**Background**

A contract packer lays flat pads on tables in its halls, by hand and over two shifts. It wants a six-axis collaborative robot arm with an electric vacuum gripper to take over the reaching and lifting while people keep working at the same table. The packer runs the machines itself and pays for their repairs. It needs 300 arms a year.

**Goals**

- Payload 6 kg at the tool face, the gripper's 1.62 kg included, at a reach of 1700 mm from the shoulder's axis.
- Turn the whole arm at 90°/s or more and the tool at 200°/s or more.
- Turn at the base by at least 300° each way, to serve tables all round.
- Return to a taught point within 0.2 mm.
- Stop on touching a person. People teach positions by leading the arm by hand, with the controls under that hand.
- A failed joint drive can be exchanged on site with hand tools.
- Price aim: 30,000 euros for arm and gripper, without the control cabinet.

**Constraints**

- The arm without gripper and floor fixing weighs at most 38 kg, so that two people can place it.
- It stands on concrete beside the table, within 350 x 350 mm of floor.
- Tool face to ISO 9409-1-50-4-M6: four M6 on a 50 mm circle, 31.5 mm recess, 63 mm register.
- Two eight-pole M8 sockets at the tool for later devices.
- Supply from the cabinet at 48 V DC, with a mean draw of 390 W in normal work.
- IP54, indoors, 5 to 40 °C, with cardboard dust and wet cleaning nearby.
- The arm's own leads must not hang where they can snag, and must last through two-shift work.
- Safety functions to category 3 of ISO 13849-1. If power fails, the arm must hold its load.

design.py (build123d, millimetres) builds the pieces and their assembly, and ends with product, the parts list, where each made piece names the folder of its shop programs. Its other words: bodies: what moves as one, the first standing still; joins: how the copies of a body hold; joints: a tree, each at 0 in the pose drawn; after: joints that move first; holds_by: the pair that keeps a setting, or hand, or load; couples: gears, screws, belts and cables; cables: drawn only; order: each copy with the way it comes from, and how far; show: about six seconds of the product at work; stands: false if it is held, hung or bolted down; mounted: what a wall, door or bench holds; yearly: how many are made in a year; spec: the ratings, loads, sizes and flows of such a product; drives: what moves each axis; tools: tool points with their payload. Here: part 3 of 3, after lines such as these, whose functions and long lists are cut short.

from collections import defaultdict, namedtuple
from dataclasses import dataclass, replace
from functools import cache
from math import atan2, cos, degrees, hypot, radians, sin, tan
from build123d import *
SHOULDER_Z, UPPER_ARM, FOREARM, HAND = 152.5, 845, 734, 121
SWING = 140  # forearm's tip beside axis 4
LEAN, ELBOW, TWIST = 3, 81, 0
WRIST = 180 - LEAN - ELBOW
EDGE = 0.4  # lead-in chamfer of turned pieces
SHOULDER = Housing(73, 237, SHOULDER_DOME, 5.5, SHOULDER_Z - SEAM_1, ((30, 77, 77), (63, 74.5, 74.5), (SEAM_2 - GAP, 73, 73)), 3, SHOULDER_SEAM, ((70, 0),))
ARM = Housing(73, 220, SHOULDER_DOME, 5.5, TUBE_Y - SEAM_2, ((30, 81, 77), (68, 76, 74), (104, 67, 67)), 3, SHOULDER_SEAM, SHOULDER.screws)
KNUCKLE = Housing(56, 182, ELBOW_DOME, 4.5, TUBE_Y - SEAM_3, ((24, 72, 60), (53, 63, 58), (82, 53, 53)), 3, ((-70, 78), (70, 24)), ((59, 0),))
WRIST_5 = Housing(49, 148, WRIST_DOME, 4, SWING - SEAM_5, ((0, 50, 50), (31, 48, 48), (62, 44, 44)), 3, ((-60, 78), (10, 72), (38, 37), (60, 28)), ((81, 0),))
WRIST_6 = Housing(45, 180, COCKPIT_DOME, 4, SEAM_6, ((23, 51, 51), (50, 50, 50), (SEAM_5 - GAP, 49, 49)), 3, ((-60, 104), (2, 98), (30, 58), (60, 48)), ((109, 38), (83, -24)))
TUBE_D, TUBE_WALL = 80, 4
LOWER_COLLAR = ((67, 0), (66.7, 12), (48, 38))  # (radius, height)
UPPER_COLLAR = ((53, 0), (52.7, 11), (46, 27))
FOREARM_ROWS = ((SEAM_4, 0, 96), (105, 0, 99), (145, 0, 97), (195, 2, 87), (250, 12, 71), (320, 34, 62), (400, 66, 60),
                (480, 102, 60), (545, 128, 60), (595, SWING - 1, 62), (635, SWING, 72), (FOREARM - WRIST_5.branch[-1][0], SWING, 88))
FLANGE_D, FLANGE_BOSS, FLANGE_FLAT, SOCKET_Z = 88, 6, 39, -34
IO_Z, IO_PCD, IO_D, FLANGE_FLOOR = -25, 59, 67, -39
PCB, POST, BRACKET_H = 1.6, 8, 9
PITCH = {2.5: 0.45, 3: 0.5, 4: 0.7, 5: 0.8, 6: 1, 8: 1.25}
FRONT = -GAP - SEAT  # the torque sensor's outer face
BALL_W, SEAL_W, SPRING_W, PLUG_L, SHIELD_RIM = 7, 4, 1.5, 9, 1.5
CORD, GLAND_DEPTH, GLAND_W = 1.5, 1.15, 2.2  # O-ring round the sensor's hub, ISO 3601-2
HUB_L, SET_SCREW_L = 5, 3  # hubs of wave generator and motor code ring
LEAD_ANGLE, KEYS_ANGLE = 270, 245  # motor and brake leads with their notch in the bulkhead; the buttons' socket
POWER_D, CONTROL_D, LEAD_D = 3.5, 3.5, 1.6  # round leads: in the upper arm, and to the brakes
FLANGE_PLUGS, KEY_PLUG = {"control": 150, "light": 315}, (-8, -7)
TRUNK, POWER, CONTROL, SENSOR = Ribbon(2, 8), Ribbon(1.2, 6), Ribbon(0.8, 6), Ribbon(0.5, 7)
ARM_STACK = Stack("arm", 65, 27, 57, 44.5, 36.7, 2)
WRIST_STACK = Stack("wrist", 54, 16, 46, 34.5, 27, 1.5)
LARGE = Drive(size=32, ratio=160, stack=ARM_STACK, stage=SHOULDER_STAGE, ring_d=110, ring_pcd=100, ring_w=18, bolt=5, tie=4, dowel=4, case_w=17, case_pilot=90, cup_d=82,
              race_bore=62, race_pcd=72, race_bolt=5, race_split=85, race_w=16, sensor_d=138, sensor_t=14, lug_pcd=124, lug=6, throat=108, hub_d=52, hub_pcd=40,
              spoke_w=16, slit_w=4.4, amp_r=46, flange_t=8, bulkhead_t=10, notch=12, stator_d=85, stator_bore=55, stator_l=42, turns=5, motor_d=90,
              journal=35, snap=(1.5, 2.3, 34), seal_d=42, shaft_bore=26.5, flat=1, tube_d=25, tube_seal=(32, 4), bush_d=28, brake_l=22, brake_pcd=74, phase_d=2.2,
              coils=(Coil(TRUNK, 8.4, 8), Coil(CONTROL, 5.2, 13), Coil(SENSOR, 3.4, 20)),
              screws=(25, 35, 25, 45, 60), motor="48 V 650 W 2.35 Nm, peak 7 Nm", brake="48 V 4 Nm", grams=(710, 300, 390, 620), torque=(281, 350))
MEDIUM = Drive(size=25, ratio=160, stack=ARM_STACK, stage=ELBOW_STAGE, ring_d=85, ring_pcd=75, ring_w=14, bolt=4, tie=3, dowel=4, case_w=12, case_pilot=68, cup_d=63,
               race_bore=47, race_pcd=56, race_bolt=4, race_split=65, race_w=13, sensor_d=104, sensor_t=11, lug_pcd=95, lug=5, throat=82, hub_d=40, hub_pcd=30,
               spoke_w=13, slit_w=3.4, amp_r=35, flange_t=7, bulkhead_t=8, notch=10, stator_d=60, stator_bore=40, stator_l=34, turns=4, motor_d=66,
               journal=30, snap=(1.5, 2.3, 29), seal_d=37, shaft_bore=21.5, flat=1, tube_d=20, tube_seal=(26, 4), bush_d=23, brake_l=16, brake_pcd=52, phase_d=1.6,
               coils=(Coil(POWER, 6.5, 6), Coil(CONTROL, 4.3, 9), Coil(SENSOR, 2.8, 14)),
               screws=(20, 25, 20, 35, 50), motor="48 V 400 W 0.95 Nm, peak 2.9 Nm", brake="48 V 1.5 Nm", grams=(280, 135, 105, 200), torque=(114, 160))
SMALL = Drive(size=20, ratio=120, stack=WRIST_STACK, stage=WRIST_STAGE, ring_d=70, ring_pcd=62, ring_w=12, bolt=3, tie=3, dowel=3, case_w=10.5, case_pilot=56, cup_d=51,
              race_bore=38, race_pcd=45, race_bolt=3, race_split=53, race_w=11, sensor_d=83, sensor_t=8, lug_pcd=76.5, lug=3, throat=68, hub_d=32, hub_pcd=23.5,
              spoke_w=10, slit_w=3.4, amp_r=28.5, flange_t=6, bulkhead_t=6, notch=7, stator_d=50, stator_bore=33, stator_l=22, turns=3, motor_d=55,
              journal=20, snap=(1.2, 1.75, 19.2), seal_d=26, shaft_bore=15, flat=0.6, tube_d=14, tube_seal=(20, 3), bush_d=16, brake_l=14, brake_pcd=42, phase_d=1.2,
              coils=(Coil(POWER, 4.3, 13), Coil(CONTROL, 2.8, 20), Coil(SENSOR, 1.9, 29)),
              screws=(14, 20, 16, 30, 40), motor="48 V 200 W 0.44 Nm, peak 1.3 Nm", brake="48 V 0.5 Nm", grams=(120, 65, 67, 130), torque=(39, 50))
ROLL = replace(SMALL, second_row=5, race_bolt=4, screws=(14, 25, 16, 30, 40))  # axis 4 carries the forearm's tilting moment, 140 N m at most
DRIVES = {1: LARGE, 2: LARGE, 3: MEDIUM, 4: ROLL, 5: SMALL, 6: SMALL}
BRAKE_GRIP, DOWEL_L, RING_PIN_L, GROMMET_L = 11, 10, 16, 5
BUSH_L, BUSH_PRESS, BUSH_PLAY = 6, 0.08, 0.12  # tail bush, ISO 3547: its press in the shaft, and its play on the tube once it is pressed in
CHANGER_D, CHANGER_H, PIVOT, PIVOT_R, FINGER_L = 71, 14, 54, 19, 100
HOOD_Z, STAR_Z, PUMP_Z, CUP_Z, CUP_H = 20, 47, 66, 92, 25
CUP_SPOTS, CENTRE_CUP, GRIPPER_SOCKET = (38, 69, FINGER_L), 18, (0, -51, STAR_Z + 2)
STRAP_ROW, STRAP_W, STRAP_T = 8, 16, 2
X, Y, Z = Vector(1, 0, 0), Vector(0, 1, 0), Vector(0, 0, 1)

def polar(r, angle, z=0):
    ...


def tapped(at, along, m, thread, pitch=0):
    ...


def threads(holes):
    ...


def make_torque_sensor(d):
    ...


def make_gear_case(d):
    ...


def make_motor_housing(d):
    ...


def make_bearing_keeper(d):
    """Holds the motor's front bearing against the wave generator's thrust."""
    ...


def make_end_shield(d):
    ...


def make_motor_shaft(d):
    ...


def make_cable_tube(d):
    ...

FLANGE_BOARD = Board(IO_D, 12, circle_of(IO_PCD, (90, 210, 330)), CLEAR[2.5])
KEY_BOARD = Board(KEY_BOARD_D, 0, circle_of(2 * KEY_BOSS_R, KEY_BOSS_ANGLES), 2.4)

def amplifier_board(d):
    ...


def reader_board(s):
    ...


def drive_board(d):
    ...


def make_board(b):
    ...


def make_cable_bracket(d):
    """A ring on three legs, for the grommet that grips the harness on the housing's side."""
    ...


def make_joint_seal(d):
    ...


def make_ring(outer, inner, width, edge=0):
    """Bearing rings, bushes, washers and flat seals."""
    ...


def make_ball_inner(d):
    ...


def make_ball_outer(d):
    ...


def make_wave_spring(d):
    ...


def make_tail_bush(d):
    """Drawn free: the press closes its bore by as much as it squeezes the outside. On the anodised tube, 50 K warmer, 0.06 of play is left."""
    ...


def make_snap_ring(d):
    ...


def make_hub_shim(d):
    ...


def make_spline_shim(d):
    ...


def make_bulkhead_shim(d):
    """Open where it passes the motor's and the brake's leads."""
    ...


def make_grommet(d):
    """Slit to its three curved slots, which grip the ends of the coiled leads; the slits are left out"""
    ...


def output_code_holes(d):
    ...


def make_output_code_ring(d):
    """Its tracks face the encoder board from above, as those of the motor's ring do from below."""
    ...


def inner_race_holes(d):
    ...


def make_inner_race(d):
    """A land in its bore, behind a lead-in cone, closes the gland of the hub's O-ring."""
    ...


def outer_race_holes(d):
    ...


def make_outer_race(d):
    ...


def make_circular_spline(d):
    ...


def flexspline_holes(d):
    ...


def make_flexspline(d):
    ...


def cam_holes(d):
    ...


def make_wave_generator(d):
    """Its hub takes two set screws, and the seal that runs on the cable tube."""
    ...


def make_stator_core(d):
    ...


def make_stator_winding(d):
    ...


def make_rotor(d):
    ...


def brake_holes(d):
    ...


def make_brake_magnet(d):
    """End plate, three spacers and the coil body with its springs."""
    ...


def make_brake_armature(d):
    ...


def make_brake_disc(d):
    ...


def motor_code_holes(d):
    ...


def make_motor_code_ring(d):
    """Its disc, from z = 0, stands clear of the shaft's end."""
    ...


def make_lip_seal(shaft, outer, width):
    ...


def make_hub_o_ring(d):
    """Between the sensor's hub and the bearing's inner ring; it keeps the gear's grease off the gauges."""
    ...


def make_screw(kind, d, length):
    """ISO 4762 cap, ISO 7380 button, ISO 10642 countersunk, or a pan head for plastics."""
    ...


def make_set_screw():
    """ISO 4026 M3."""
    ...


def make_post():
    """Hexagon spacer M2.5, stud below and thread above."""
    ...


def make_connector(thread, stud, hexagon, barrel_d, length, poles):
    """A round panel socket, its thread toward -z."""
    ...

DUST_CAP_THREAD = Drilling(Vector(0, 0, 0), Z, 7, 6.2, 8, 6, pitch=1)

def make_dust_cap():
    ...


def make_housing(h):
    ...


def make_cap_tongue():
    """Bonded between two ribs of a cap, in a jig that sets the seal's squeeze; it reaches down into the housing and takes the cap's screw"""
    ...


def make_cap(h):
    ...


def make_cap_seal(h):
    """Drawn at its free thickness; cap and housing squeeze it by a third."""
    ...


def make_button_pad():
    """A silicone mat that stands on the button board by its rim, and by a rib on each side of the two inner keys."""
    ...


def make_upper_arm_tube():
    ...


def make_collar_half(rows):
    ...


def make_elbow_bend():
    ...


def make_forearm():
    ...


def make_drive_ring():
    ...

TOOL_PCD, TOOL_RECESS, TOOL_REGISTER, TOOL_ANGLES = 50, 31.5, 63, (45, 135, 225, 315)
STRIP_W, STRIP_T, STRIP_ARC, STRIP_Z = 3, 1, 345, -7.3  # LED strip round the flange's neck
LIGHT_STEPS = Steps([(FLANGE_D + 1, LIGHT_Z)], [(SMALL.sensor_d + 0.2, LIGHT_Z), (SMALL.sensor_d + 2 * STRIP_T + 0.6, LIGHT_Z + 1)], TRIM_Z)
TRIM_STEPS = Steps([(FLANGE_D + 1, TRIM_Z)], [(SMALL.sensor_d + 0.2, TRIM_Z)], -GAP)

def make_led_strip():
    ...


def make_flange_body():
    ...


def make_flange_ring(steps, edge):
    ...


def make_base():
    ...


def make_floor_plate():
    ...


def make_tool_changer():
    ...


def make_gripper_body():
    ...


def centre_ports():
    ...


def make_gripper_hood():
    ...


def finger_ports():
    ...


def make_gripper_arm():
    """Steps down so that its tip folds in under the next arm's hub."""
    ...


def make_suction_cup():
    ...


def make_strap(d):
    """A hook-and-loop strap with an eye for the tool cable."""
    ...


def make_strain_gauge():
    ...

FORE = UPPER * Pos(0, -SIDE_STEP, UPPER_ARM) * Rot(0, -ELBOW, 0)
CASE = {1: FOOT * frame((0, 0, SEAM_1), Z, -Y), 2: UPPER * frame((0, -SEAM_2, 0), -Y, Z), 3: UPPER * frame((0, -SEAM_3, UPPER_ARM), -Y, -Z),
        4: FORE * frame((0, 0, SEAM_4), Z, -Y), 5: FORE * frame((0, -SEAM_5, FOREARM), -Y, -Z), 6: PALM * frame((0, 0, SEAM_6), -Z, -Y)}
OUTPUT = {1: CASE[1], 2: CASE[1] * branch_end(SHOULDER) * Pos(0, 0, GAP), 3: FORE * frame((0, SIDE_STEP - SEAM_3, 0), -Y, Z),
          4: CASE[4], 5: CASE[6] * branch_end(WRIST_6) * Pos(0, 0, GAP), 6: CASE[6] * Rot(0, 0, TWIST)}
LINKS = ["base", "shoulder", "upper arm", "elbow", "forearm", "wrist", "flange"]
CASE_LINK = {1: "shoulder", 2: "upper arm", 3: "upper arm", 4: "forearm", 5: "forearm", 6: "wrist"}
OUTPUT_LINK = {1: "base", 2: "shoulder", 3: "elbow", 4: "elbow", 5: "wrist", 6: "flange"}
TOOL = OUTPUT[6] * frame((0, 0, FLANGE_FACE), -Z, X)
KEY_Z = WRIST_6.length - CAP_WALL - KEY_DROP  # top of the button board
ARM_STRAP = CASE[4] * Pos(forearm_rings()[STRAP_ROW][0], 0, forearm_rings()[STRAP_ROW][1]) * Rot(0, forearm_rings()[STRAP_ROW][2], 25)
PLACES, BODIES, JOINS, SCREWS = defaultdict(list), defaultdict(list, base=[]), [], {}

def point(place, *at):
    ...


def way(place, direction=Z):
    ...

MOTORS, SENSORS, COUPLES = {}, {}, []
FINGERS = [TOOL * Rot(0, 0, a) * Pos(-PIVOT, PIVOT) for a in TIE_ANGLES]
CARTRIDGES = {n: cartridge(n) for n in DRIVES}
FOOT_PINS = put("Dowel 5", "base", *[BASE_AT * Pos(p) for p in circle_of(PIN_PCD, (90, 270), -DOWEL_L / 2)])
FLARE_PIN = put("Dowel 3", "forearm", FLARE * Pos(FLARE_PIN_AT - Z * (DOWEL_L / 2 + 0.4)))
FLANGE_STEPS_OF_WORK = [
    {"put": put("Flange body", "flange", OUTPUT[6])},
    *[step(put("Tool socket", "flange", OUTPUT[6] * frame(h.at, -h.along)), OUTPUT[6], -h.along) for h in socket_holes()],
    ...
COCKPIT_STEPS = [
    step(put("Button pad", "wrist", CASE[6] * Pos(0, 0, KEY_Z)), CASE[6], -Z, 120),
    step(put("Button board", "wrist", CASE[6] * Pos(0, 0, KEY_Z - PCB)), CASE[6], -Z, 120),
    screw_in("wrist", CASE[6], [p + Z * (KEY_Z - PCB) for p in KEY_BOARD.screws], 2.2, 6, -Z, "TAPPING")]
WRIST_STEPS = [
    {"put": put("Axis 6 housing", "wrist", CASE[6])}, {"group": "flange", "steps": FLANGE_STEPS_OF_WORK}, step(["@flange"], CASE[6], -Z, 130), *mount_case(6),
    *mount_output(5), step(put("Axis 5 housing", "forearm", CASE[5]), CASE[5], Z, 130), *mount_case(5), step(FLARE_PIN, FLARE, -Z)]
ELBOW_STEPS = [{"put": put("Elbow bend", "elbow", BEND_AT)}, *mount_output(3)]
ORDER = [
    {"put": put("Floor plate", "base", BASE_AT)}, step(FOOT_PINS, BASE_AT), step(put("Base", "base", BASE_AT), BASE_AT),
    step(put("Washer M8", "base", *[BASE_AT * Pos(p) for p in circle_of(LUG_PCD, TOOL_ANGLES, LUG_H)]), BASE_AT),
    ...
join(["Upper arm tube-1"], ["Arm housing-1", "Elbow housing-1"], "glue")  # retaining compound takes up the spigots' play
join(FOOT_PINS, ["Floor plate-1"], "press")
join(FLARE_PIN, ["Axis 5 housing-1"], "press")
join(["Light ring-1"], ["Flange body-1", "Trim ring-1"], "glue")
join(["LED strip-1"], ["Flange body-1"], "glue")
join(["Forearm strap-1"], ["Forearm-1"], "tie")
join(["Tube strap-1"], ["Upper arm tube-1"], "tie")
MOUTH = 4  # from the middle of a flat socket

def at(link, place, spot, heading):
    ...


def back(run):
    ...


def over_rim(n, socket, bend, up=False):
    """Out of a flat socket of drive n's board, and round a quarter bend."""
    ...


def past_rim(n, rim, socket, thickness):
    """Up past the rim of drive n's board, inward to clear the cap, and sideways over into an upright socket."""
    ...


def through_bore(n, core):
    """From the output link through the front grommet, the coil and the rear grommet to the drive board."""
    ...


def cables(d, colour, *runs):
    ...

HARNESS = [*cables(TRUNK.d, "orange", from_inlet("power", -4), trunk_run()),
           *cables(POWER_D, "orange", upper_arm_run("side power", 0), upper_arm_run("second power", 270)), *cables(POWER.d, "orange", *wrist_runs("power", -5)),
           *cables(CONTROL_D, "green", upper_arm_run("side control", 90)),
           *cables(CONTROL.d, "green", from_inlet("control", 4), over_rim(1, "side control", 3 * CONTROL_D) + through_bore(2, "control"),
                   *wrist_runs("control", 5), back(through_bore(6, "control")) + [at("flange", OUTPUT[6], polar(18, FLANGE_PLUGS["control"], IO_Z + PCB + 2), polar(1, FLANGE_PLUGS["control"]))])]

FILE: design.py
def leads(n):
    """Motor phases, brake pair and the torque sensor's leads of drive n."""
    d, case, link = DRIVES[n], CASE[n], CASE_LINK[n]
    rim = d.stage.d / 2 + 3

    def up_the_side(socket, thickness, start, z):
        _, angle, height, _ = d.stage.sockets[socket]
        rise = [at(link, case, polar(start, LEAD_ANGLE, z), polar(1, LEAD_ANGLE)), at(link, case, polar(rim, (LEAD_ANGLE + angle) / 2, z + 9), Z if angle == LEAD_ANGLE else Z - X)]
        return rise + (past_rim(n, rim, socket, thickness) if height else back(over_rim(n, socket, rim - d.stage.sockets[socket].r - MOUTH)))

    amp = FRONT - POST - PCB - 1.5
    sensor = [at(OUTPUT_LINK[n], OUTPUT[n], (0, d.amp_r - 8, amp), -Y), *through_bore(n, "sensor")]
    gauges = [[at(OUTPUT_LINK[n], OUTPUT[n], polar(r, angle, z), -Z) for r, z in ((d.throat / 2 - 2, FRONT - 0.2), (d.amp_r + 4.7, FRONT - POST), (d.amp_r + 4.5, amp))] for angle in (0, 270)]
    for first, z in ((0, FRONT - 3), (90, FRONT - 5)):  # opposite gauges form one bridge
        ends = [at(OUTPUT_LINK[n], OUTPUT[n], polar(d.throat / 2 - 2, first + turn, FRONT - 0.2), heading) for turn, heading in ((3, -Z), (177, Z))]
        arc = [at(OUTPUT_LINK[n], OUTPUT[n], polar(d.amp_r + 4, first + turn, z), polar(1, first + turn + 90)) for turn in range(15, 180, 30)]
        gauges.append([ends[0], *arc, ends[1]])
    return (cables(0.6, "white", *gauges) + cables(d.phase_d, "red", up_the_side("motor", d.phase_d, d.stator_d / 2 - 1.5, d.lead_z))
            + cables(LEAD_D, "blue", up_the_side("brake", LEAD_D, d.motor_d / 2 - 0.5, d.brake_back - 4)) + cables(SENSOR.d, "grey", sensor))


BUTTON_LEADS = cables(0.8, "grey", *[[
    at("wrist", core, (*KEY_PLUG, KEY_Z - PCB - 4), -Z), at("wrist", core, polar(38, KEYS_ANGLE, SMALL.board_z + 8), -Z),
    at("wrist", core, polar(WRIST_STACK.reader / 2 - 1, KEYS_ANGLE, SMALL.reader_z + PCB + 2), polar(-1, KEYS_ANGLE))]
    for core in (CASE[6] * Pos(polar(side, KEYS_ANGLE + 90)) for side in (-1, 0, 1))])
SOCKET_LEADS = [{"d": 3, "finish": "grey rubber", "through": [at("flange", OUTPUT[6], polar(21, a, IO_Z - 1.6), polar(1, a)), at("flange", OUTPUT[6], polar(23.5, a, SOCKET_Z + 3), -Z),
                                                               at("flange", OUTPUT[6], polar(FLANGE_FLAT - 8, a, SOCKET_Z), polar(1, a))]} for a in (0, 180)]
LIGHT_LEADS = [{"d": 0.6, "finish": finish, "through": [at("flange", OUTPUT[6], polar(r, a, z), heading) for r, z, heading in (
    (SMALL.sensor_d / 2, STRIP_Z, polar(-1, a)), (35, STRIP_Z, polar(-1, a)), (33.2, STRIP_Z - 2.2, -Z), (33.2, IO_Z + 8, -Z), (28, IO_Z + PCB + 1.5, polar(-1, a)))]}
    for a, finish in ((FLANGE_PLUGS["light"] - 0.7, "red rubber"), (FLANGE_PLUGS["light"] + 0.7, "black rubber"))]
# It lies in a loose turn round the gripper's neck.
# Beyond the forearm's strap it hangs free and lies on the floor on its way to the cabinet; it is not fixed to the base
TOOL_CABLE = {"d": 6, "finish": "black rubber", "through": [
    at("flange", TOOL, GRIPPER_SOCKET, -Z), *[at("flange", TOOL, polar(CHANGER_D / 2 + 14, -50 + 45 * k, HOOD_Z + 3 - 2 * k), polar(1, 40 + 45 * k)) for k in range(7)],
    at("forearm", FORE, (-66, -110, FOREARM - 75), (0.2, -1, 0)),
    at("forearm", FORE, (-19, -SWING - 47, FOREARM - 110), (0.7, -0.1, -1)), at("forearm", ARM_STRAP, (FOREARM_ROWS[STRAP_ROW][2] / 2 + 6, 0, 0), -Z),
    at("forearm", FORE, (-190, -SWING - 30, 350), (-1, 0, -0.35)), at("base", Pos(), (-300, -120, 200), (0.1, 0.2, -1)), at("base", Pos(), (-250, 60, 3), (0.2, 1, 0)),
    at("base", Pos(), (-200, 230, 3), (0.4, 1, 0))]}


# ================================================================ the pieces
def made(name, material, finish, holes=(), **more):
    return {name: {"folder": name.lower().replace(" ", "_"), "material": material, "finish": finish, **({"threads": threads(holes)} if holes else {}), **more}}


def bought(name, what, finish="steel", holes=(), **more):
    return {name: {"bought": what, "finish": finish, **({"threads": threads(holes)} if holes else {}), **more}}


def stud(d, pitch, length):
    return {"male": True, "d": d, "pitch": pitch, "from": [0, 0, 0], "to": [0, 0, -length]}


# The castings are solution treated and aged to T6 before they are machined.
ALLOY, CAST, PAINT, WHITE = "aluminium 6061-T6", "aluminium A356", "#f2f2ef paint", "#f2f2ef plastic"
GRIPPER = "OnRobot VG10 electric vacuum gripper 24 V 12 W with friction-locked arms"


def drive_pieces(d):
    # Gear set, roller bearing, brake and code rings are ordered with these bores, pilots and pin holes, the grommets with these slots; teeth and brake springs are left out
    k, (core, winding, rotor, magnet) = d.size, d.grams
    gear, code = f"strain wave reducer component set size {k}, {d.ratio}:1", f"magnetic nonius code ring {d.stack.code_d}, 32/31 pairs of {d.stack.pole} mm poles, on hub"
    motor, brake = f"frameless servo motor {d.stator_d}x{d.stator_l} {d.motor}", f"spring-applied holding brake {d.brake}"
    ball, shim = f"deep groove ball bearing 68{d.journal // 5:02d}-2Z/C3 {d.journal}x{d.ball_d}x{BALL_W}", "3M EKagrip nickel-diamond friction shim"
    return (made(f"Gear case {k}", *(("steel C45", "blackened steel") if d is LARGE else (ALLOY, "aluminium"))) | made(f"Motor housing {k}", ALLOY, "aluminium")
            | made(f"End shield {k}", ALLOY, "aluminium") | made(f"Motor shaft {k}", "steel C45", "blackened steel") | made(f"Bearing keeper {k}", ALLOY, "aluminium")
            | made(f"Amplifier board {k}", "FR4", "green plastic") | made(f"Drive board {d.stage.name}", "FR4", "green plastic")
            | made(f"Cable bracket {d.stage.name}", "PA12", "white plastic") | made(f"Joint seal {k}", "rubber NBR", "dark grey rubber")
            | bought(f"Circular spline {k}", gear, material="ductile iron") | bought(f"Flexspline {k}", gear, holes=flexspline_holes(d), material="steel")
            | bought(f"Wave generator {k}", gear, holes=cam_holes(d), material="steel")
            | bought(f"Stator core {k}", motor, "blackened steel", grams=core) | bought(f"Stator winding {k}", motor, "copper", grams=winding) | bought(f"Rotor {k}", motor, grams=rotor)
            | bought(f"Brake magnet {k}", brake, "blackened steel", brake_holes(d), grams=magnet) | bought(f"Brake armature {k}", brake, material="steel")
            | bought(f"Brake disc {k}", brake, "#7a5230 plastic", material="steel")
            | bought(f"Ball bearing outer ring {k}", ball, material="steel") | bought(f"Ball bearing inner ring {k}", ball, material="steel")
            | bought(f"Wave spring {k}", f"bearing preload wave spring {d.ball_d}, free height 3", material="spring steel", grams=2)
            | bought(f"Snap ring {k}", f"circlip for shafts, snap ring SW {d.journal}", "blackened steel", material="spring steel", flexible=True)
            | bought(f"Shaft seal {k}", f"lip seal G {d.journal}x{d.seal_d}x{SEAL_W}", "black rubber", material="rubber NBR")
            | bought(f"Tube seal {k}", f"lip seal G {d.tube_d}x{d.tube_seal[0]}x{d.tube_seal[1]}", "black rubber", material="rubber NBR")
            | bought(f"Hub O-ring {k}", f"NBR O-ring {d.hub_d - 3}x{CORD}", "black rubber", material="rubber NBR")
            | bought(f"Grommet {k}", f"slit cable grommet insert {d.tube_bore} for three flat leads", "black rubber", material="TPE")
            | bought(f"Tail bush {k}", f"iglidur L500 high-speed polymer sleeve bush {d.tube_d}x{d.bush_d}x{BUSH_L}, for dry running to 5 m/s", "black plastic", grams=round(0.04 * d.bush_d, 1))
            | bought(f"Hub shim {k}", f"{shim} {d.tube_d + 2}x{d.hub_d}", material="steel") | bought(f"Spline shim {k}", f"{shim} {d.case_pilot}x{d.ring_d}", material="steel")
            | bought(f"Bulkhead shim {k}", f"{shim} {d.pilot}x{d.ring_d}, open", material="steel")
            | bought(f"Motor code ring {k}", f"{code}, bore {d.end_d}", "dark grey plastic", motor_code_holes(d), material="steel")
            | bought(f"Output code ring {k}", f"{code}, bore {d.tube_seat}", "dark grey plastic", output_code_holes(d), material="steel"))


def output_pieces(d):
    k, race = d.label, f"sealed {'double-row ' * bool(d.second_row)}crossed roller bearing {d.hub_d}x{d.ring_d}x{d.race_w + d.second_row}"
    return (made(f"Torque sensor {k}", "aluminium 7075-T6", "aluminium") | made(f"Cable tube {k}", ALLOY, "aluminium")
            | bought(f"Crossed roller outer ring {k}", race, holes=outer_race_holes(d), material="steel")
            | bought(f"Crossed roller inner ring {k}", race, holes=inner_race_holes(d), material="steel"))


PIECES = (made("Floor plate", ALLOY, "#8d9396 paint") | made("Base", CAST, "#9a9a9c paint") | made("Upper arm tube", ALLOY, "aluminium") | made("Drive ring", ALLOY, "aluminium")
          | made("Flange body", ALLOY, "aluminium") | made("Trim ring", ALLOY, "aluminium") | made("Light ring", "acrylic", "#e4eeff plastic")
          | made("Cap tongue", ALLOY, "aluminium")
          | made("Button pad", "silicone", "#dcdcda rubber") | made("Flange board", "FR4", "green plastic") | made("Button board", "FR4", "green plastic")
          | bought("Arm cable socket", "M23 hybrid socket 60 V 60 A on two 30 A contacts a pole, M20x1.5", "nickel", grams=70, threads=[stud(20, 1.5, 10)])
          | bought("LED strip", "self-adhesive white COB LED strip 3x250, 24 V 1.2 W", "#f4e9b0 plastic", material="silicone", grams=2)
          | bought("Tool socket", "M8 socket 8-pole 30 V 1.5 A", "nickel", grams=6, threads=[stud(8, 1, 8), stud(8, 1, 8) | {"from": [0, 0, 3], "to": [0, 0, 11]}])
          | bought("Dust cap", "M8 socket dust cap", "black plastic", [DUST_CAP_THREAD], material="PA6") | {"Set screw": {"bought": f"ISO4026 M3x{SET_SCREW_L}"}}
          | bought("Board post", f"brass hexagon spacer M2.5x{POST} male-female", "brass", material="brass",
                   threads=[stud(2.5, PITCH[2.5], 5), *threads([tapped(Z * POST, -Z, 2.5, POST - 1.5)])])
          | bought("Strain gauge", "foil strain gauge pair 350 ohm", "#c8842d plastic", material="PET") | {"Washer M8": {"bought": "ISO7089 M8"}}
          | bought("Tool changer", "OnRobot quick changer with spring clip, ISO 9409-1-50-4-M6", "aluminium", grams=60)
          | bought("Gripper body", GRIPPER, "aluminium", centre_ports(), grams=1130) | bought("Gripper hood", GRIPPER, "#14161c plastic", grams=110)
          | bought("Gripper arm", GRIPPER, "aluminium", finger_ports(), grams=75)
          | bought("Suction cup", "bellows suction cup 30 on M6 fitting", "#e6e0d8 rubber", material="silicone", grams=5, threads=[stud(6, 1, 4.5)])
          | bought("Forearm strap", "hook-and-loop cable strap 16x250", "black fabric", material="webbing", grams=5)
          | bought("Tube strap", "hook-and-loop cable strap 16x300", "black fabric", material="webbing", grams=6))
for name in ("Shoulder housing", "Arm housing", "Elbow housing", "Elbow bend", "Forearm", "Axis 5 housing", "Axis 6 housing"):
    PIECES |= made(name, CAST, PAINT)
for name in ("Shoulder cap", "Elbow cap", "Wrist cap", "Cockpit cap"):
    PIECES |= made(name, "PC-ABS", WHITE) | bought(f"{name} seal", f"self-adhesive EPDM foam strip 2x1.2, cut for the {name.lower()}", "dark grey rubber", material="foam")
for name in ("Lower collar half", "Upper collar half"):
    PIECES |= made(name, "PC-ABS", WHITE)
for drive in (LARGE, MEDIUM, SMALL):
    PIECES |= drive_pieces(drive)
for drive in (LARGE, MEDIUM, ROLL, SMALL):
    PIECES |= output_pieces(drive)
for stack in (ARM_STACK, WRIST_STACK):
    PIECES |= made(f"Encoder board {stack.name}", "FR4", "green plastic")
PIECES |= {f"Dowel {d}": {"bought": f"ISO2338 {d}x{DOWEL_L}"} for d in (3, 4, 5, 6)}
PIECES |= {f"Long dowel {d}": {"bought": f"ISO2338 {d}x{RING_PIN_L}"} for d in (3, 4)}
# Screws in metal are set with medium thread locker, which also seals those that pass an outer wall; cap screws are class 12.9.
# Heads on castings are tightened to M3 1.3, M4 3 and M5 6 N m (about 200 MPa under a head), those on the 7075 sensors to M3 1.3, M4 4, M5 8 and M6 13 N m
# (250 MPa); the set screws of the code rings, which carry no torque, to 0.1 N m. So the bolted faces of sizes 32, 25 and 20 hold by friction alone:
#   flexspline to sensor hub, on its shim, 780, 430 and 210 N m; toothed ring to motor flange to bulkhead, on theirs, 1080, 500 and 240 N m;
#   sensor rim to link, bare, 800, 450 and 100 N m. A closing brake puts at most 640, 240 and 60 N m through them.
PIECES |= {name: {"bought": f"{kind} {'' if kind == 'TAPPING' else 'M'}{d}x{length}"} for name, (kind, d, length) in SCREWS.items()}
for size in ("M3x8", "M5x12"):  # flush in collars and forearm, their heads painted
    PIECES[f"Countersunk screw {size}"]["finish"] = PAINT


def copies(name, piece):
    return [place * piece for place in PLACES[name]]


def screws(name):
    return copies(name, make_screw(*SCREWS[name]))


if __name__ == "__main__":
    assembly = Compound(children=[
        *copies("Floor plate", make_floor_plate()),  # Floor plate
        *copies("Base", make_base()),  # Base
        *copies("Shoulder housing", make_housing(SHOULDER)),  # Shoulder housing
        *copies("Arm housing", make_housing(ARM)),  # Arm housing
        *copies("Upper arm tube", make_upper_arm_tube()),  # Upper arm tube
        *copies("Elbow housing", make_housing(KNUCKLE)),  # Elbow housing
        *copies("Elbow bend", make_elbow_bend()),  # Elbow bend
        *copies("Drive ring", make_drive_ring()),  # Drive ring
        *copies("Forearm", make_forearm()),  # Forearm
        *copies("Axis 5 housing", make_housing(WRIST_5)),  # Axis 5 housing
        *copies("Axis 6 housing", make_housing(WRIST_6)),  # Axis 6 housing
        *copies("Flange body", make_flange_body()),  # Flange body
        *copies("Light ring", make_flange_ring(LIGHT_STEPS, EDGE)),  # Light ring
        *copies("LED strip", make_led_strip()),  # LED strip
        *copies("Trim ring", make_flange_ring(TRIM_STEPS, 0)),  # Trim ring
        *copies("Lower collar half", make_collar_half(LOWER_COLLAR)),  # Lower collar half
        *copies("Upper collar half", make_collar_half(UPPER_COLLAR)),  # Upper collar half
        *copies("Shoulder cap", make_cap(SHOULDER)),  # Shoulder cap
        *copies("Shoulder cap seal", make_cap_seal(SHOULDER)),  # Shoulder cap seal
        *copies("Elbow cap", make_cap(KNUCKLE)),  # Elbow cap
        *copies("Elbow cap seal", make_cap_seal(KNUCKLE)),  # Elbow cap seal
        *copies("Wrist cap", make_cap(WRIST_5)),  # Wrist cap
        *copies("Wrist cap seal", make_cap_seal(WRIST_5)),  # Wrist cap seal
        *copies("Cockpit cap", make_cap(WRIST_6)),  # Cockpit cap
        *copies("Cockpit cap seal", make_cap_seal(WRIST_6)),  # Cockpit cap seal
        *copies("Cap tongue", make_cap_tongue()),  # Cap tongue
        *copies("Button pad", make_button_pad()),  # Button pad
        *copies("Button board", make_board(KEY_BOARD)),  # Button board
        *copies("Flange board", make_board(FLANGE_BOARD)),  # Flange board
        *copies("Torque sensor 32", make_torque_sensor(LARGE)),  # Torque sensor 32
        *copies("Torque sensor 25", make_torque_sensor(MEDIUM)),  # Torque sensor 25
        *copies("Torque sensor 20", make_torque_sensor(SMALL)),  # Torque sensor 20
        *copies("Gear case 32", make_gear_case(LARGE)),  # Gear case 32
        *copies("Gear case 25", make_gear_case(MEDIUM)),  # Gear case 25
        *copies("Gear case 20", make_gear_case(SMALL)),  # Gear case 20
        *copies("Motor housing 32", make_motor_housing(LARGE)),  # Motor housing 32
        *copies("Motor housing 25", make_motor_housing(MEDIUM)),  # Motor housing 25
        *copies("Motor housing 20", make_motor_housing(SMALL)),  # Motor housing 20
        *copies("End shield 32", make_end_shield(LARGE)),  # End shield 32
        *copies("End shield 25", make_end_shield(MEDIUM)),  # End shield 25
        *copies("End shield 20", make_end_shield(SMALL)),  # End shield 20
        *copies("Motor shaft 32", make_motor_shaft(LARGE)),  # Motor shaft 32
        *copies("Motor shaft 25", make_motor_shaft(MEDIUM)),  # Motor shaft 25
        *copies("Motor shaft 20", make_motor_shaft(SMALL)),  # Motor shaft 20
        *copies("Cable tube 32", make_cable_tube(LARGE)),  # Cable tube 32
        *copies("Cable tube 25", make_cable_tube(MEDIUM)),  # Cable tube 25
        *copies("Cable tube 20", make_cable_tube(SMALL)),  # Cable tube 20
        *copies("Circular spline 32", make_circular_spline(LARGE)),  # Circular spline 32
        *copies("Circular spline 25", make_circular_spline(MEDIUM)),  # Circular spline 25

        *copies("Circular spline 20", make_circular_spline(SMALL)),  # Circular spline 20
        *copies("Flexspline 32", make_flexspline(LARGE)),  # Flexspline 32
        *copies("Flexspline 25", make_flexspline(MEDIUM)),  # Flexspline 25
        *copies("Flexspline 20", make_flexspline(SMALL)),  # Flexspline 20
        *copies("Wave generator 32", make_wave_generator(LARGE)),  # Wave generator 32
        *copies("Wave generator 25", make_wave_generator(MEDIUM)),  # Wave generator 25
        *copies("Wave generator 20", make_wave_generator(SMALL)),  # Wave generator 20
        *copies("Stator core 32", make_stator_core(LARGE)),  # Stator core 32
        *copies("Stator core 25", make_stator_core(MEDIUM)),  # Stator core 25
        *copies("Stator core 20", make_stator_core(SMALL)),  # Stator core 20
        *copies("Stator winding 32", make_stator_winding(LARGE)),  # Stator winding 32
        *copies("Stator winding 25", make_stator_winding(MEDIUM)),  # Stator winding 25
        *copies("Stator winding 20", make_stator_winding(SMALL)),  # Stator winding 20
        *copies("Rotor 32", make_rotor(LARGE)),  # Rotor 32
        *copies("Rotor 25", make_rotor(MEDIUM)),  # Rotor 25
        *copies("Rotor 20", make_rotor(SMALL)),  # Rotor 20
        *copies("Brake magnet 32", make_brake_magnet(LARGE)),  # Brake magnet 32
        *copies("Brake magnet 25", make_brake_magnet(MEDIUM)),  # Brake magnet 25
        *copies("Brake magnet 20", make_brake_magnet(SMALL)),  # Brake magnet 20
        *copies("Brake armature 32", make_brake_armature(LARGE)),  # Brake armature 32
        *copies("Brake armature 25", make_brake_armature(MEDIUM)),  # Brake armature 25
        *copies("Brake armature 20", make_brake_armature(SMALL)),  # Brake armature 20
        *copies("Brake disc 32", make_brake_disc(LARGE)),  # Brake disc 32
        *copies("Brake disc 25", make_brake_disc(MEDIUM)),  # Brake disc 25
        *copies("Brake disc 20", make_brake_disc(SMALL)),  # Brake disc 20
        *copies("Hub O-ring 32", make_hub_o_ring(LARGE)),  # Hub O-ring 32
        *copies("Hub O-ring 25", make_hub_o_ring(MEDIUM)),  # Hub O-ring 25
        *copies("Hub O-ring 20", make_hub_o_ring(SMALL)),  # Hub O-ring 20
        *copies("Motor code ring 32", make_motor_code_ring(LARGE)),  # Motor code ring 32
        *copies("Motor code ring 25", make_motor_code_ring(MEDIUM)),  # Motor code ring 25
        *copies("Motor code ring 20", make_motor_code_ring(SMALL)),  # Motor code ring 20
        *copies("Output code ring 32", make_output_code_ring(LARGE)),  # Output code ring 32
        *copies("Output code ring 25", make_output_code_ring(MEDIUM)),  # Output code ring 25
        *copies("Output code ring 20", make_output_code_ring(SMALL)),  # Output code ring 20
        *copies("Wave spring 32", make_wave_spring(LARGE)),  # Wave spring 32
        *copies("Wave spring 25", make_wave_spring(MEDIUM)),  # Wave spring 25
        *copies("Wave spring 20", make_wave_spring(SMALL)),  # Wave spring 20
        *copies("Tail bush 32", make_tail_bush(LARGE)),  # Tail bush 32
        *copies("Tail bush 25", make_tail_bush(MEDIUM)),  # Tail bush 25
        *copies("Tail bush 20", make_tail_bush(SMALL)),  # Tail bush 20
        *copies("Crossed roller outer ring 32", make_outer_race(LARGE)),  # Crossed roller outer ring 32
        *copies("Crossed roller outer ring 25", make_outer_race(MEDIUM)),  # Crossed roller outer ring 25
        *copies("Crossed roller outer ring 20", make_outer_race(SMALL)),  # Crossed roller outer ring 20
        *copies("Crossed roller inner ring 32", make_inner_race(LARGE)),  # Crossed roller inner ring 32
        *copies("Crossed roller inner ring 25", make_inner_race(MEDIUM)),  # Crossed roller inner ring 25
        *copies("Crossed roller inner ring 20", make_inner_race(SMALL)),  # Crossed roller inner ring 20
        *copies("Ball bearing outer ring 32", make_ball_outer(LARGE)),  # Ball bearing outer ring 32
        *copies("Ball bearing outer ring 25", make_ball_outer(MEDIUM)),  # Ball bearing outer ring 25
        *copies("Ball bearing outer ring 20", make_ball_outer(SMALL)),  # Ball bearing outer ring 20
        *copies("Ball bearing inner ring 32", make_ball_inner(LARGE)),  # Ball bearing inner ring 32
        *copies("Ball bearing inner ring 25", make_ball_inner(MEDIUM)),  # Ball bearing inner ring 25
        *copies("Ball bearing inner ring 20", make_ball_inner(SMALL)),  # Ball bearing inner ring 20
        *copies("Amplifier board 32", make_board(amplifier_board(LARGE))),  # Amplifier board 32
        *copies("Amplifier board 25", make_board(amplifier_board(MEDIUM))),  # Amplifier board 25
        *copies("Amplifier board 20", make_board(amplifier_board(SMALL))),  # Amplifier board 20
        *copies("Encoder board arm", make_board(reader_board(ARM_STACK))),  # Encoder board arm
        *copies("Encoder board wrist", make_board(reader_board(WRIST_STACK))),  # Encoder board wrist
        *copies("Torque sensor 20 long", make_torque_sensor(ROLL)),  # Torque sensor 20 long
        *copies("Cable tube 20 long", make_cable_tube(ROLL)),  # Cable tube 20 long
        *copies("Crossed roller outer ring 20 long", make_outer_race(ROLL)),  # Crossed roller outer ring 20 long
        *copies("Crossed roller inner ring 20 long", make_inner_race(ROLL)),  # Crossed roller inner ring 20 long
        *copies("Bearing keeper 32", make_bearing_keeper(LARGE)),  # Bearing keeper 32
        *copies("Bearing keeper 25", make_bearing_keeper(MEDIUM)),  # Bearing keeper 25
        *copies("Bearing keeper 20", make_bearing_keeper(SMALL)),  # Bearing keeper 20
        *copies("Snap ring 32", make_snap_ring(LARGE)),  # Snap ring 32
        *copies("Snap ring 25", make_snap_ring(MEDIUM)),  # Snap ring 25
        *copies("Snap ring 20", make_snap_ring(SMALL)),  # Snap ring 20
        *copies("Hub shim 32", make_hub_shim(LARGE)),  # Hub shim 32
        *copies("Hub shim 25", make_hub_shim(MEDIUM)),  # Hub shim 25
        *copies("Hub shim 20", make_hub_shim(SMALL)),  # Hub shim 20
        *copies("Spline shim 32", make_spline_shim(LARGE)),  # Spline shim 32
        *copies("Spline shim 25", make_spline_shim(MEDIUM)),  # Spline shim 25
        *copies("Spline shim 20", make_spline_shim(SMALL)),  # Spline shim 20
        *copies("Bulkhead shim 32", make_bulkhead_shim(LARGE)),  # Bulkhead shim 32
        *copies("Bulkhead shim 25", make_bulkhead_shim(MEDIUM)),  # Bulkhead shim 25
        *copies("Bulkhead shim 20", make_bulkhead_shim(SMALL)),  # Bulkhead shim 20
        *copies("Shaft seal 32", make_lip_seal(LARGE.journal, LARGE.seal_d, SEAL_W)),  # Shaft seal 32
        *copies("Shaft seal 25", make_lip_seal(MEDIUM.journal, MEDIUM.seal_d, SEAL_W)),  # Shaft seal 25
        *copies("Shaft seal 20", make_lip_seal(SMALL.journal, SMALL.seal_d, SEAL_W)),  # Shaft seal 20
        *copies("Tube seal 32", make_lip_seal(LARGE.tube_d, *LARGE.tube_seal)),  # Tube seal 32
        *copies("Tube seal 25", make_lip_seal(MEDIUM.tube_d, *MEDIUM.tube_seal)),  # Tube seal 25
        *copies("Tube seal 20", make_lip_seal(SMALL.tube_d, *SMALL.tube_seal)),  # Tube seal 20
        *copies("Joint seal 32", make_joint_seal(LARGE)),  # Joint seal 32
        *copies("Joint seal 25", make_joint_seal(MEDIUM)),  # Joint seal 25
        *copies("Joint seal 20", make_joint_seal(SMALL)),  # Joint seal 20
        *copies("Drive board shoulder", make_board(drive_board(LARGE))),  # Drive board shoulder
        *copies("Drive board elbow", make_board(drive_board(MEDIUM))),  # Drive board elbow
        *copies("Drive board wrist", make_board(drive_board(SMALL))),  # Drive board wrist
        *copies("Cable bracket shoulder", make_cable_bracket(LARGE)),  # Cable bracket shoulder
        *copies("Cable bracket elbow", make_cable_bracket(MEDIUM)),  # Cable bracket elbow
        *copies("Cable bracket wrist", make_cable_bracket(SMALL)),  # Cable bracket wrist
        *copies("Grommet 32", make_grommet(LARGE)),  # Grommet 32
        *copies("Grommet 25", make_grommet(MEDIUM)),  # Grommet 25
        *copies("Grommet 20", make_grommet(SMALL)),  # Grommet 20
        *copies("Set screw", make_set_screw()),  # Set screw
        *copies("Dust cap", make_dust_cap()),  # Dust cap
        *copies("Strain gauge", make_strain_gauge()),  # Strain gauge
        *copies("Board post", make_post()),  # Board post
        *copies("Arm cable socket", make_connector(20, 10, 26, 23, 24, 11)),  # Arm cable socket
        *copies("Tool socket", make_connector(8, 8, 11, 8, 11, 8)),  # Tool socket
        *copies("Tool changer", make_tool_changer()),  # Tool changer
        *copies("Gripper body", make_gripper_body()),  # Gripper body
        *copies("Gripper hood", make_gripper_hood()),  # Gripper hood
        *copies("Gripper arm", make_gripper_arm()),  # Gripper arm
        *copies("Suction cup", make_suction_cup()),  # Suction cup
        *copies("Forearm strap", make_strap(FOREARM_ROWS[STRAP_ROW][2] + 0.2)),  # Forearm strap
        *copies("Tube strap", make_strap(TUBE_D)),  # Tube strap
        *copies("Washer M8", make_ring(16, 8.4, 1.6)),  # Washer M8
        *copies("Dowel 3", make_ring(3, 0, DOWEL_L, EDGE)),  # Dowel 3
        *copies("Dowel 4", make_ring(4, 0, DOWEL_L, EDGE)),  # Dowel 4
        *copies("Dowel 5", make_ring(5, 0, DOWEL_L, EDGE)),  # Dowel 5
        *copies("Dowel 6", make_ring(6, 0, DOWEL_L, EDGE)),  # Dowel 6
        *copies("Long dowel 3", make_ring(3, 0, RING_PIN_L, EDGE)),  # Long dowel 3
        *copies("Long dowel 4", make_ring(4, 0, RING_PIN_L, EDGE)),  # Long dowel 4
        *screws("Countersunk screw M2.5x6"),  # Countersunk screw M2.5x6
        *screws("Countersunk screw M3x6"),  # Countersunk screw M3x6
        *screws("Countersunk screw M3x8"),  # Countersunk screw M3x8
        *screws("Countersunk screw M3x12"),  # Countersunk screw M3x12
        *screws("Countersunk screw M4x16"),  # Countersunk screw M4x16
        *screws("Countersunk screw M5x12"),  # Countersunk screw M5x12
        *screws("Cap screw M2.5x6"),  # Cap screw M2.5x6
        *screws("Cap screw M2.5x16"),  # Cap screw M2.5x16
        *screws("Cap screw M3x14"),  # Cap screw M3x14
        *screws("Cap screw M3x16"),  # Cap screw M3x16
        *screws("Cap screw M3x30"),  # Cap screw M3x30
        *screws("Cap screw M3x35"),  # Cap screw M3x35
        *screws("Cap screw M3x40"),  # Cap screw M3x40
        *screws("Cap screw M4x16"),  # Cap screw M4x16
        *screws("Cap screw M4x20"),  # Cap screw M4x20
        *screws("Cap screw M4x25"),  # Cap screw M4x25
        *screws("Cap screw M4x45"),  # Cap screw M4x45
        *screws("Cap screw M4x50"),  # Cap screw M4x50
        *screws("Cap screw M5x20"),  # Cap screw M5x20
        *screws("Cap screw M5x25"),  # Cap screw M5x25
        *screws("Cap screw M5x60"),  # Cap screw M5x60
        *screws("Cap screw M6x12"),  # Cap screw M6x12
        *screws("Cap screw M6x25"),  # Cap screw M6x25
        *screws("Cap screw M6x35"),  # Cap screw M6x35
        *screws("Cap screw M8x25"),  # Cap screw M8x25
        *screws("Button screw M5x12"),  # Button screw M5x12
        *screws("Button screw M6x12"),  # Button screw M6x12
        *screws("Tapping screw 2.2x6"),  # Tapping screw 2.2x6
    ])

# Per axis: the angle as drawn, half the range, and degrees a second.
# There are no hard stops: within these ranges the controller keeps the arm off the floor and off itself,
# and, while the gripper's cable is strapped on outside, the wrist within half a turn each way.
AXES = {1: (0, 360, 100), 2: (LEAN, 360, 100), 3: (ELBOW, 165, 150), 4: (0, 360, 225), 5: (WRIST, 360, 225), 6: (TWIST, 360, 225)}


def pose(seconds, *angles):
    return {"move": {f"axis {n}": a for n, a in enumerate(angles, 1)}, "seconds": seconds}


product = {
    "name": "Six-axis collaborative robot arm with vacuum gripper",
    "yearly": 300,
    "pieces": PIECES,
    "bodies": BODIES,
    "joins": JOINS,
    "joints": [*[{"name": f"axis {n}", "type": "hinge", "on": LINKS[n - 1], "moves": LINKS[n], "at": CASE[n].position, "axis": way(CASE[n]), "range": [-half - drawn, half - drawn]}
                 for n, (drawn, half, _) in AXES.items()],
               *[{"name": f"motor {n}", "type": "hinge", "on": CASE_LINK[n], "moves": f"rotor {n}", "at": point(CASE[n], 0, 0, d.stator_z), "axis": way(CASE[n])}
                 for n, d in DRIVES.items()],
               *[{"name": f"gripper arm {k}", "type": "hinge", "on": "flange", "moves": f"gripper arm {k}", "at": point(place, 0, 0, PUMP_Z + 6), "axis": way(place),
                  "range": [0, 270], "after": {f"gripper arm {(k + j) % 4 + 1}": 135 for j in (0, 1)}, "holds_by": ["Gripper body-1", f"Gripper arm-{k}"]} for k, place in enumerate(FINGERS, 1)]],
    "couples": COUPLES,
    "drives": [{"joint": f"axis {n}", "by": MOTORS[n], "rated": d.torque[0], "peak": d.torque[1], "speed": AXES[n][2], "brake": True} for n, d in DRIVES.items()],
    "tools": [{"on": "Flange body-1", "at": TOOL.position, "payload_kg": 6}],
    # Rails, all from the control cabinet through the M23 socket in the base; the earth core ends on its shell, in bare metal of the base.
    #   Motor rail, 48 V, 48 A with all axes at their rated torque and 62 A at their peak: orange cables, from drive board to drive board.
    #     To axes 1 and 2: 4 x 1.65 mm2 a pole on two 26 A contacts, behind the cabinet's slow 50 A fuse.
    #     From there to axis 3 (21 A, 28 A peak): two cables; on to axes 4, 5 and 6 (13 A, 16 A peak): one. Each has 3 x 0.5 mm2 a pole
    #     on three 5 A contacts, behind a 15 A fuse on the board of axis 2 or 3. Each board has a suppressor diode, and measures this rail.
    #   Control rail, 48 V, 2.7 A behind the cabinet's 3 A breaker: green cable, through every drive board to the flange board. No stop cuts it.
    #     It feeds the brakes, on each drive board a converter to 5 V, 0.3 A (encoders, and from it 3.3 V for each safety channel's logic and gauges),
    #     and on the flange board those to 24 V, 3 A (tool sockets, light ring) and 3.3 V. Each tool socket's 24 V passes an electronic fuse that carries
    #     the pin's 1.5 A, trips by itself at 1.6 A (2 cold) and is switched by the processor; its three outputs limit themselves to 0.5 A and stand a short to 24 V.
    #   The green cable also holds the Ethernet pair, which ends in 100 ohm in the cabinet and on the flange board, and two 48 V safety lines.
    #     Line A alone feeds the gate drivers' 12 V and closes each brake's upper switch. Line B alone opens the buffer that passes the six
    #     gate signals and closes each brake's lower switch. Without either, torque is off and the brakes close, whatever the processors do;
    #     they read both lines and the brake's voltage back.
    # Force, speed and range are watched by two channels in each joint, laid out to category 3 of ISO 13849-1. Each has its own gauge bridge, converter,
    #   output reader, data lines, 3.3 V and processor; only A's makes the PWM. They compare their values every millisecond, each cuts its own line on the board
    #   at a limit, a mismatch or its own reset, and each sends its own numbered and checksummed telegram; if one is missing, the cabinet drops both lines for all joints.
    #   Every axis but the elbow turns a full turn each way, so these channels keep the ranges and there are no hard stops.
    # The pendant's stop button slows the arm, then drops both safety lines and opens the motor rail's two contactors; the braking resistor stays on
    # the arm's side of them. To free a person, a hold-to-run button raises both lines with the contactors open: one brake at a time opens without drive power.
    # In each joint:
    #   motor: flat red lead, two cores a phase, to the bridge on its drive board, which measures each phase's current both ways.
    #     Rated and peak torque take 14 and 17 A on axes 1 and 2, 8.3 and 12 A on axis 3, 4.2 and 5.4 A in the wrist; the bridges give 25, 15 and 8 A.
    #   brake: blue pair to the two brake switches on its drive board.
    #   both encoders: read by the encoder board, which plugs into the drive board and keeps the count of turns in an F-RAM. A brake opens only while it counts.
    #   torque sensor: white leads from its two bridges to the amplifier board, grey lead through the cable tube to the drive board.
    # The five buttons reach the encoder board of axis 6 by three grey wires. The gripper takes 24 V, 0.6 A from the cabinet by the black cable outside.
    # Boards are shared, so these sockets stay empty: the buttons' on axes 1 to 5, the fused pair on axis 1, the trunk's on axis 2, the bore's power on axis 6.
    # Leads are made and tested with their plugs on. At the end that goes through a cable tube no plug is over 10.5 across its corners in the wrist (bore 11,
    # so power and control each end in two small plugs, one behind the other), 14.7 in the elbow (bore 17) or 18.1 in the shoulder (bore 22).
    # The wrist's two power plugs don't fit each other's sockets: plus has a 2 x 2 housing with one way left empty, minus a 1 x 3.
    # Base, elbow bend and flange each take a 150 mm loop, so a drive is threaded and gets its front grommet beside them, before it is screwed on.
    # Between a joint's two grommets each lead is a greased coil of fine-stranded, FEP-insulated robot cores rated for 360 degrees of twist a metre. The cores are bonded
    # side by side in the coil and loose at its ends, plus and minus in turn; it is heat-set for the middle of the joint's range, and takes the turning by bending.
    "cables": [*HARNESS, *[lead for n in DRIVES for lead in leads(n)], *BUTTON_LEADS, *SOCKET_LEADS, *LIGHT_LEADS, TOOL_CABLE],
    "order": ORDER,
    "show": [pose(1.4, 0, -8, -14, 0, 22, -180), pose(1.4, 55, -12, -20, 70, -40, 0), pose(1.4, 100, 8, -22, 0, 14, 180),
             pose(0.8, 100, 14, -10, 0, -4, 180), pose(1.4, 30, -8, -14, 0, 22, 30), pose(1, 0, 0, 0, 0, 0, 0)],
    "stands": False,
    "mounted": ["Floor plate-1"],
    # The arm's 34 kg, the gripper's 1.62 kg and the 3.5 kg floor plate.
    "spec": {"grams": 34000 + 1620 + 3500, "volts": 48, "watts": 390, "ip": 54, "mates": [["Flange body-1", f"PCD {TOOL_PCD}"]]},
}
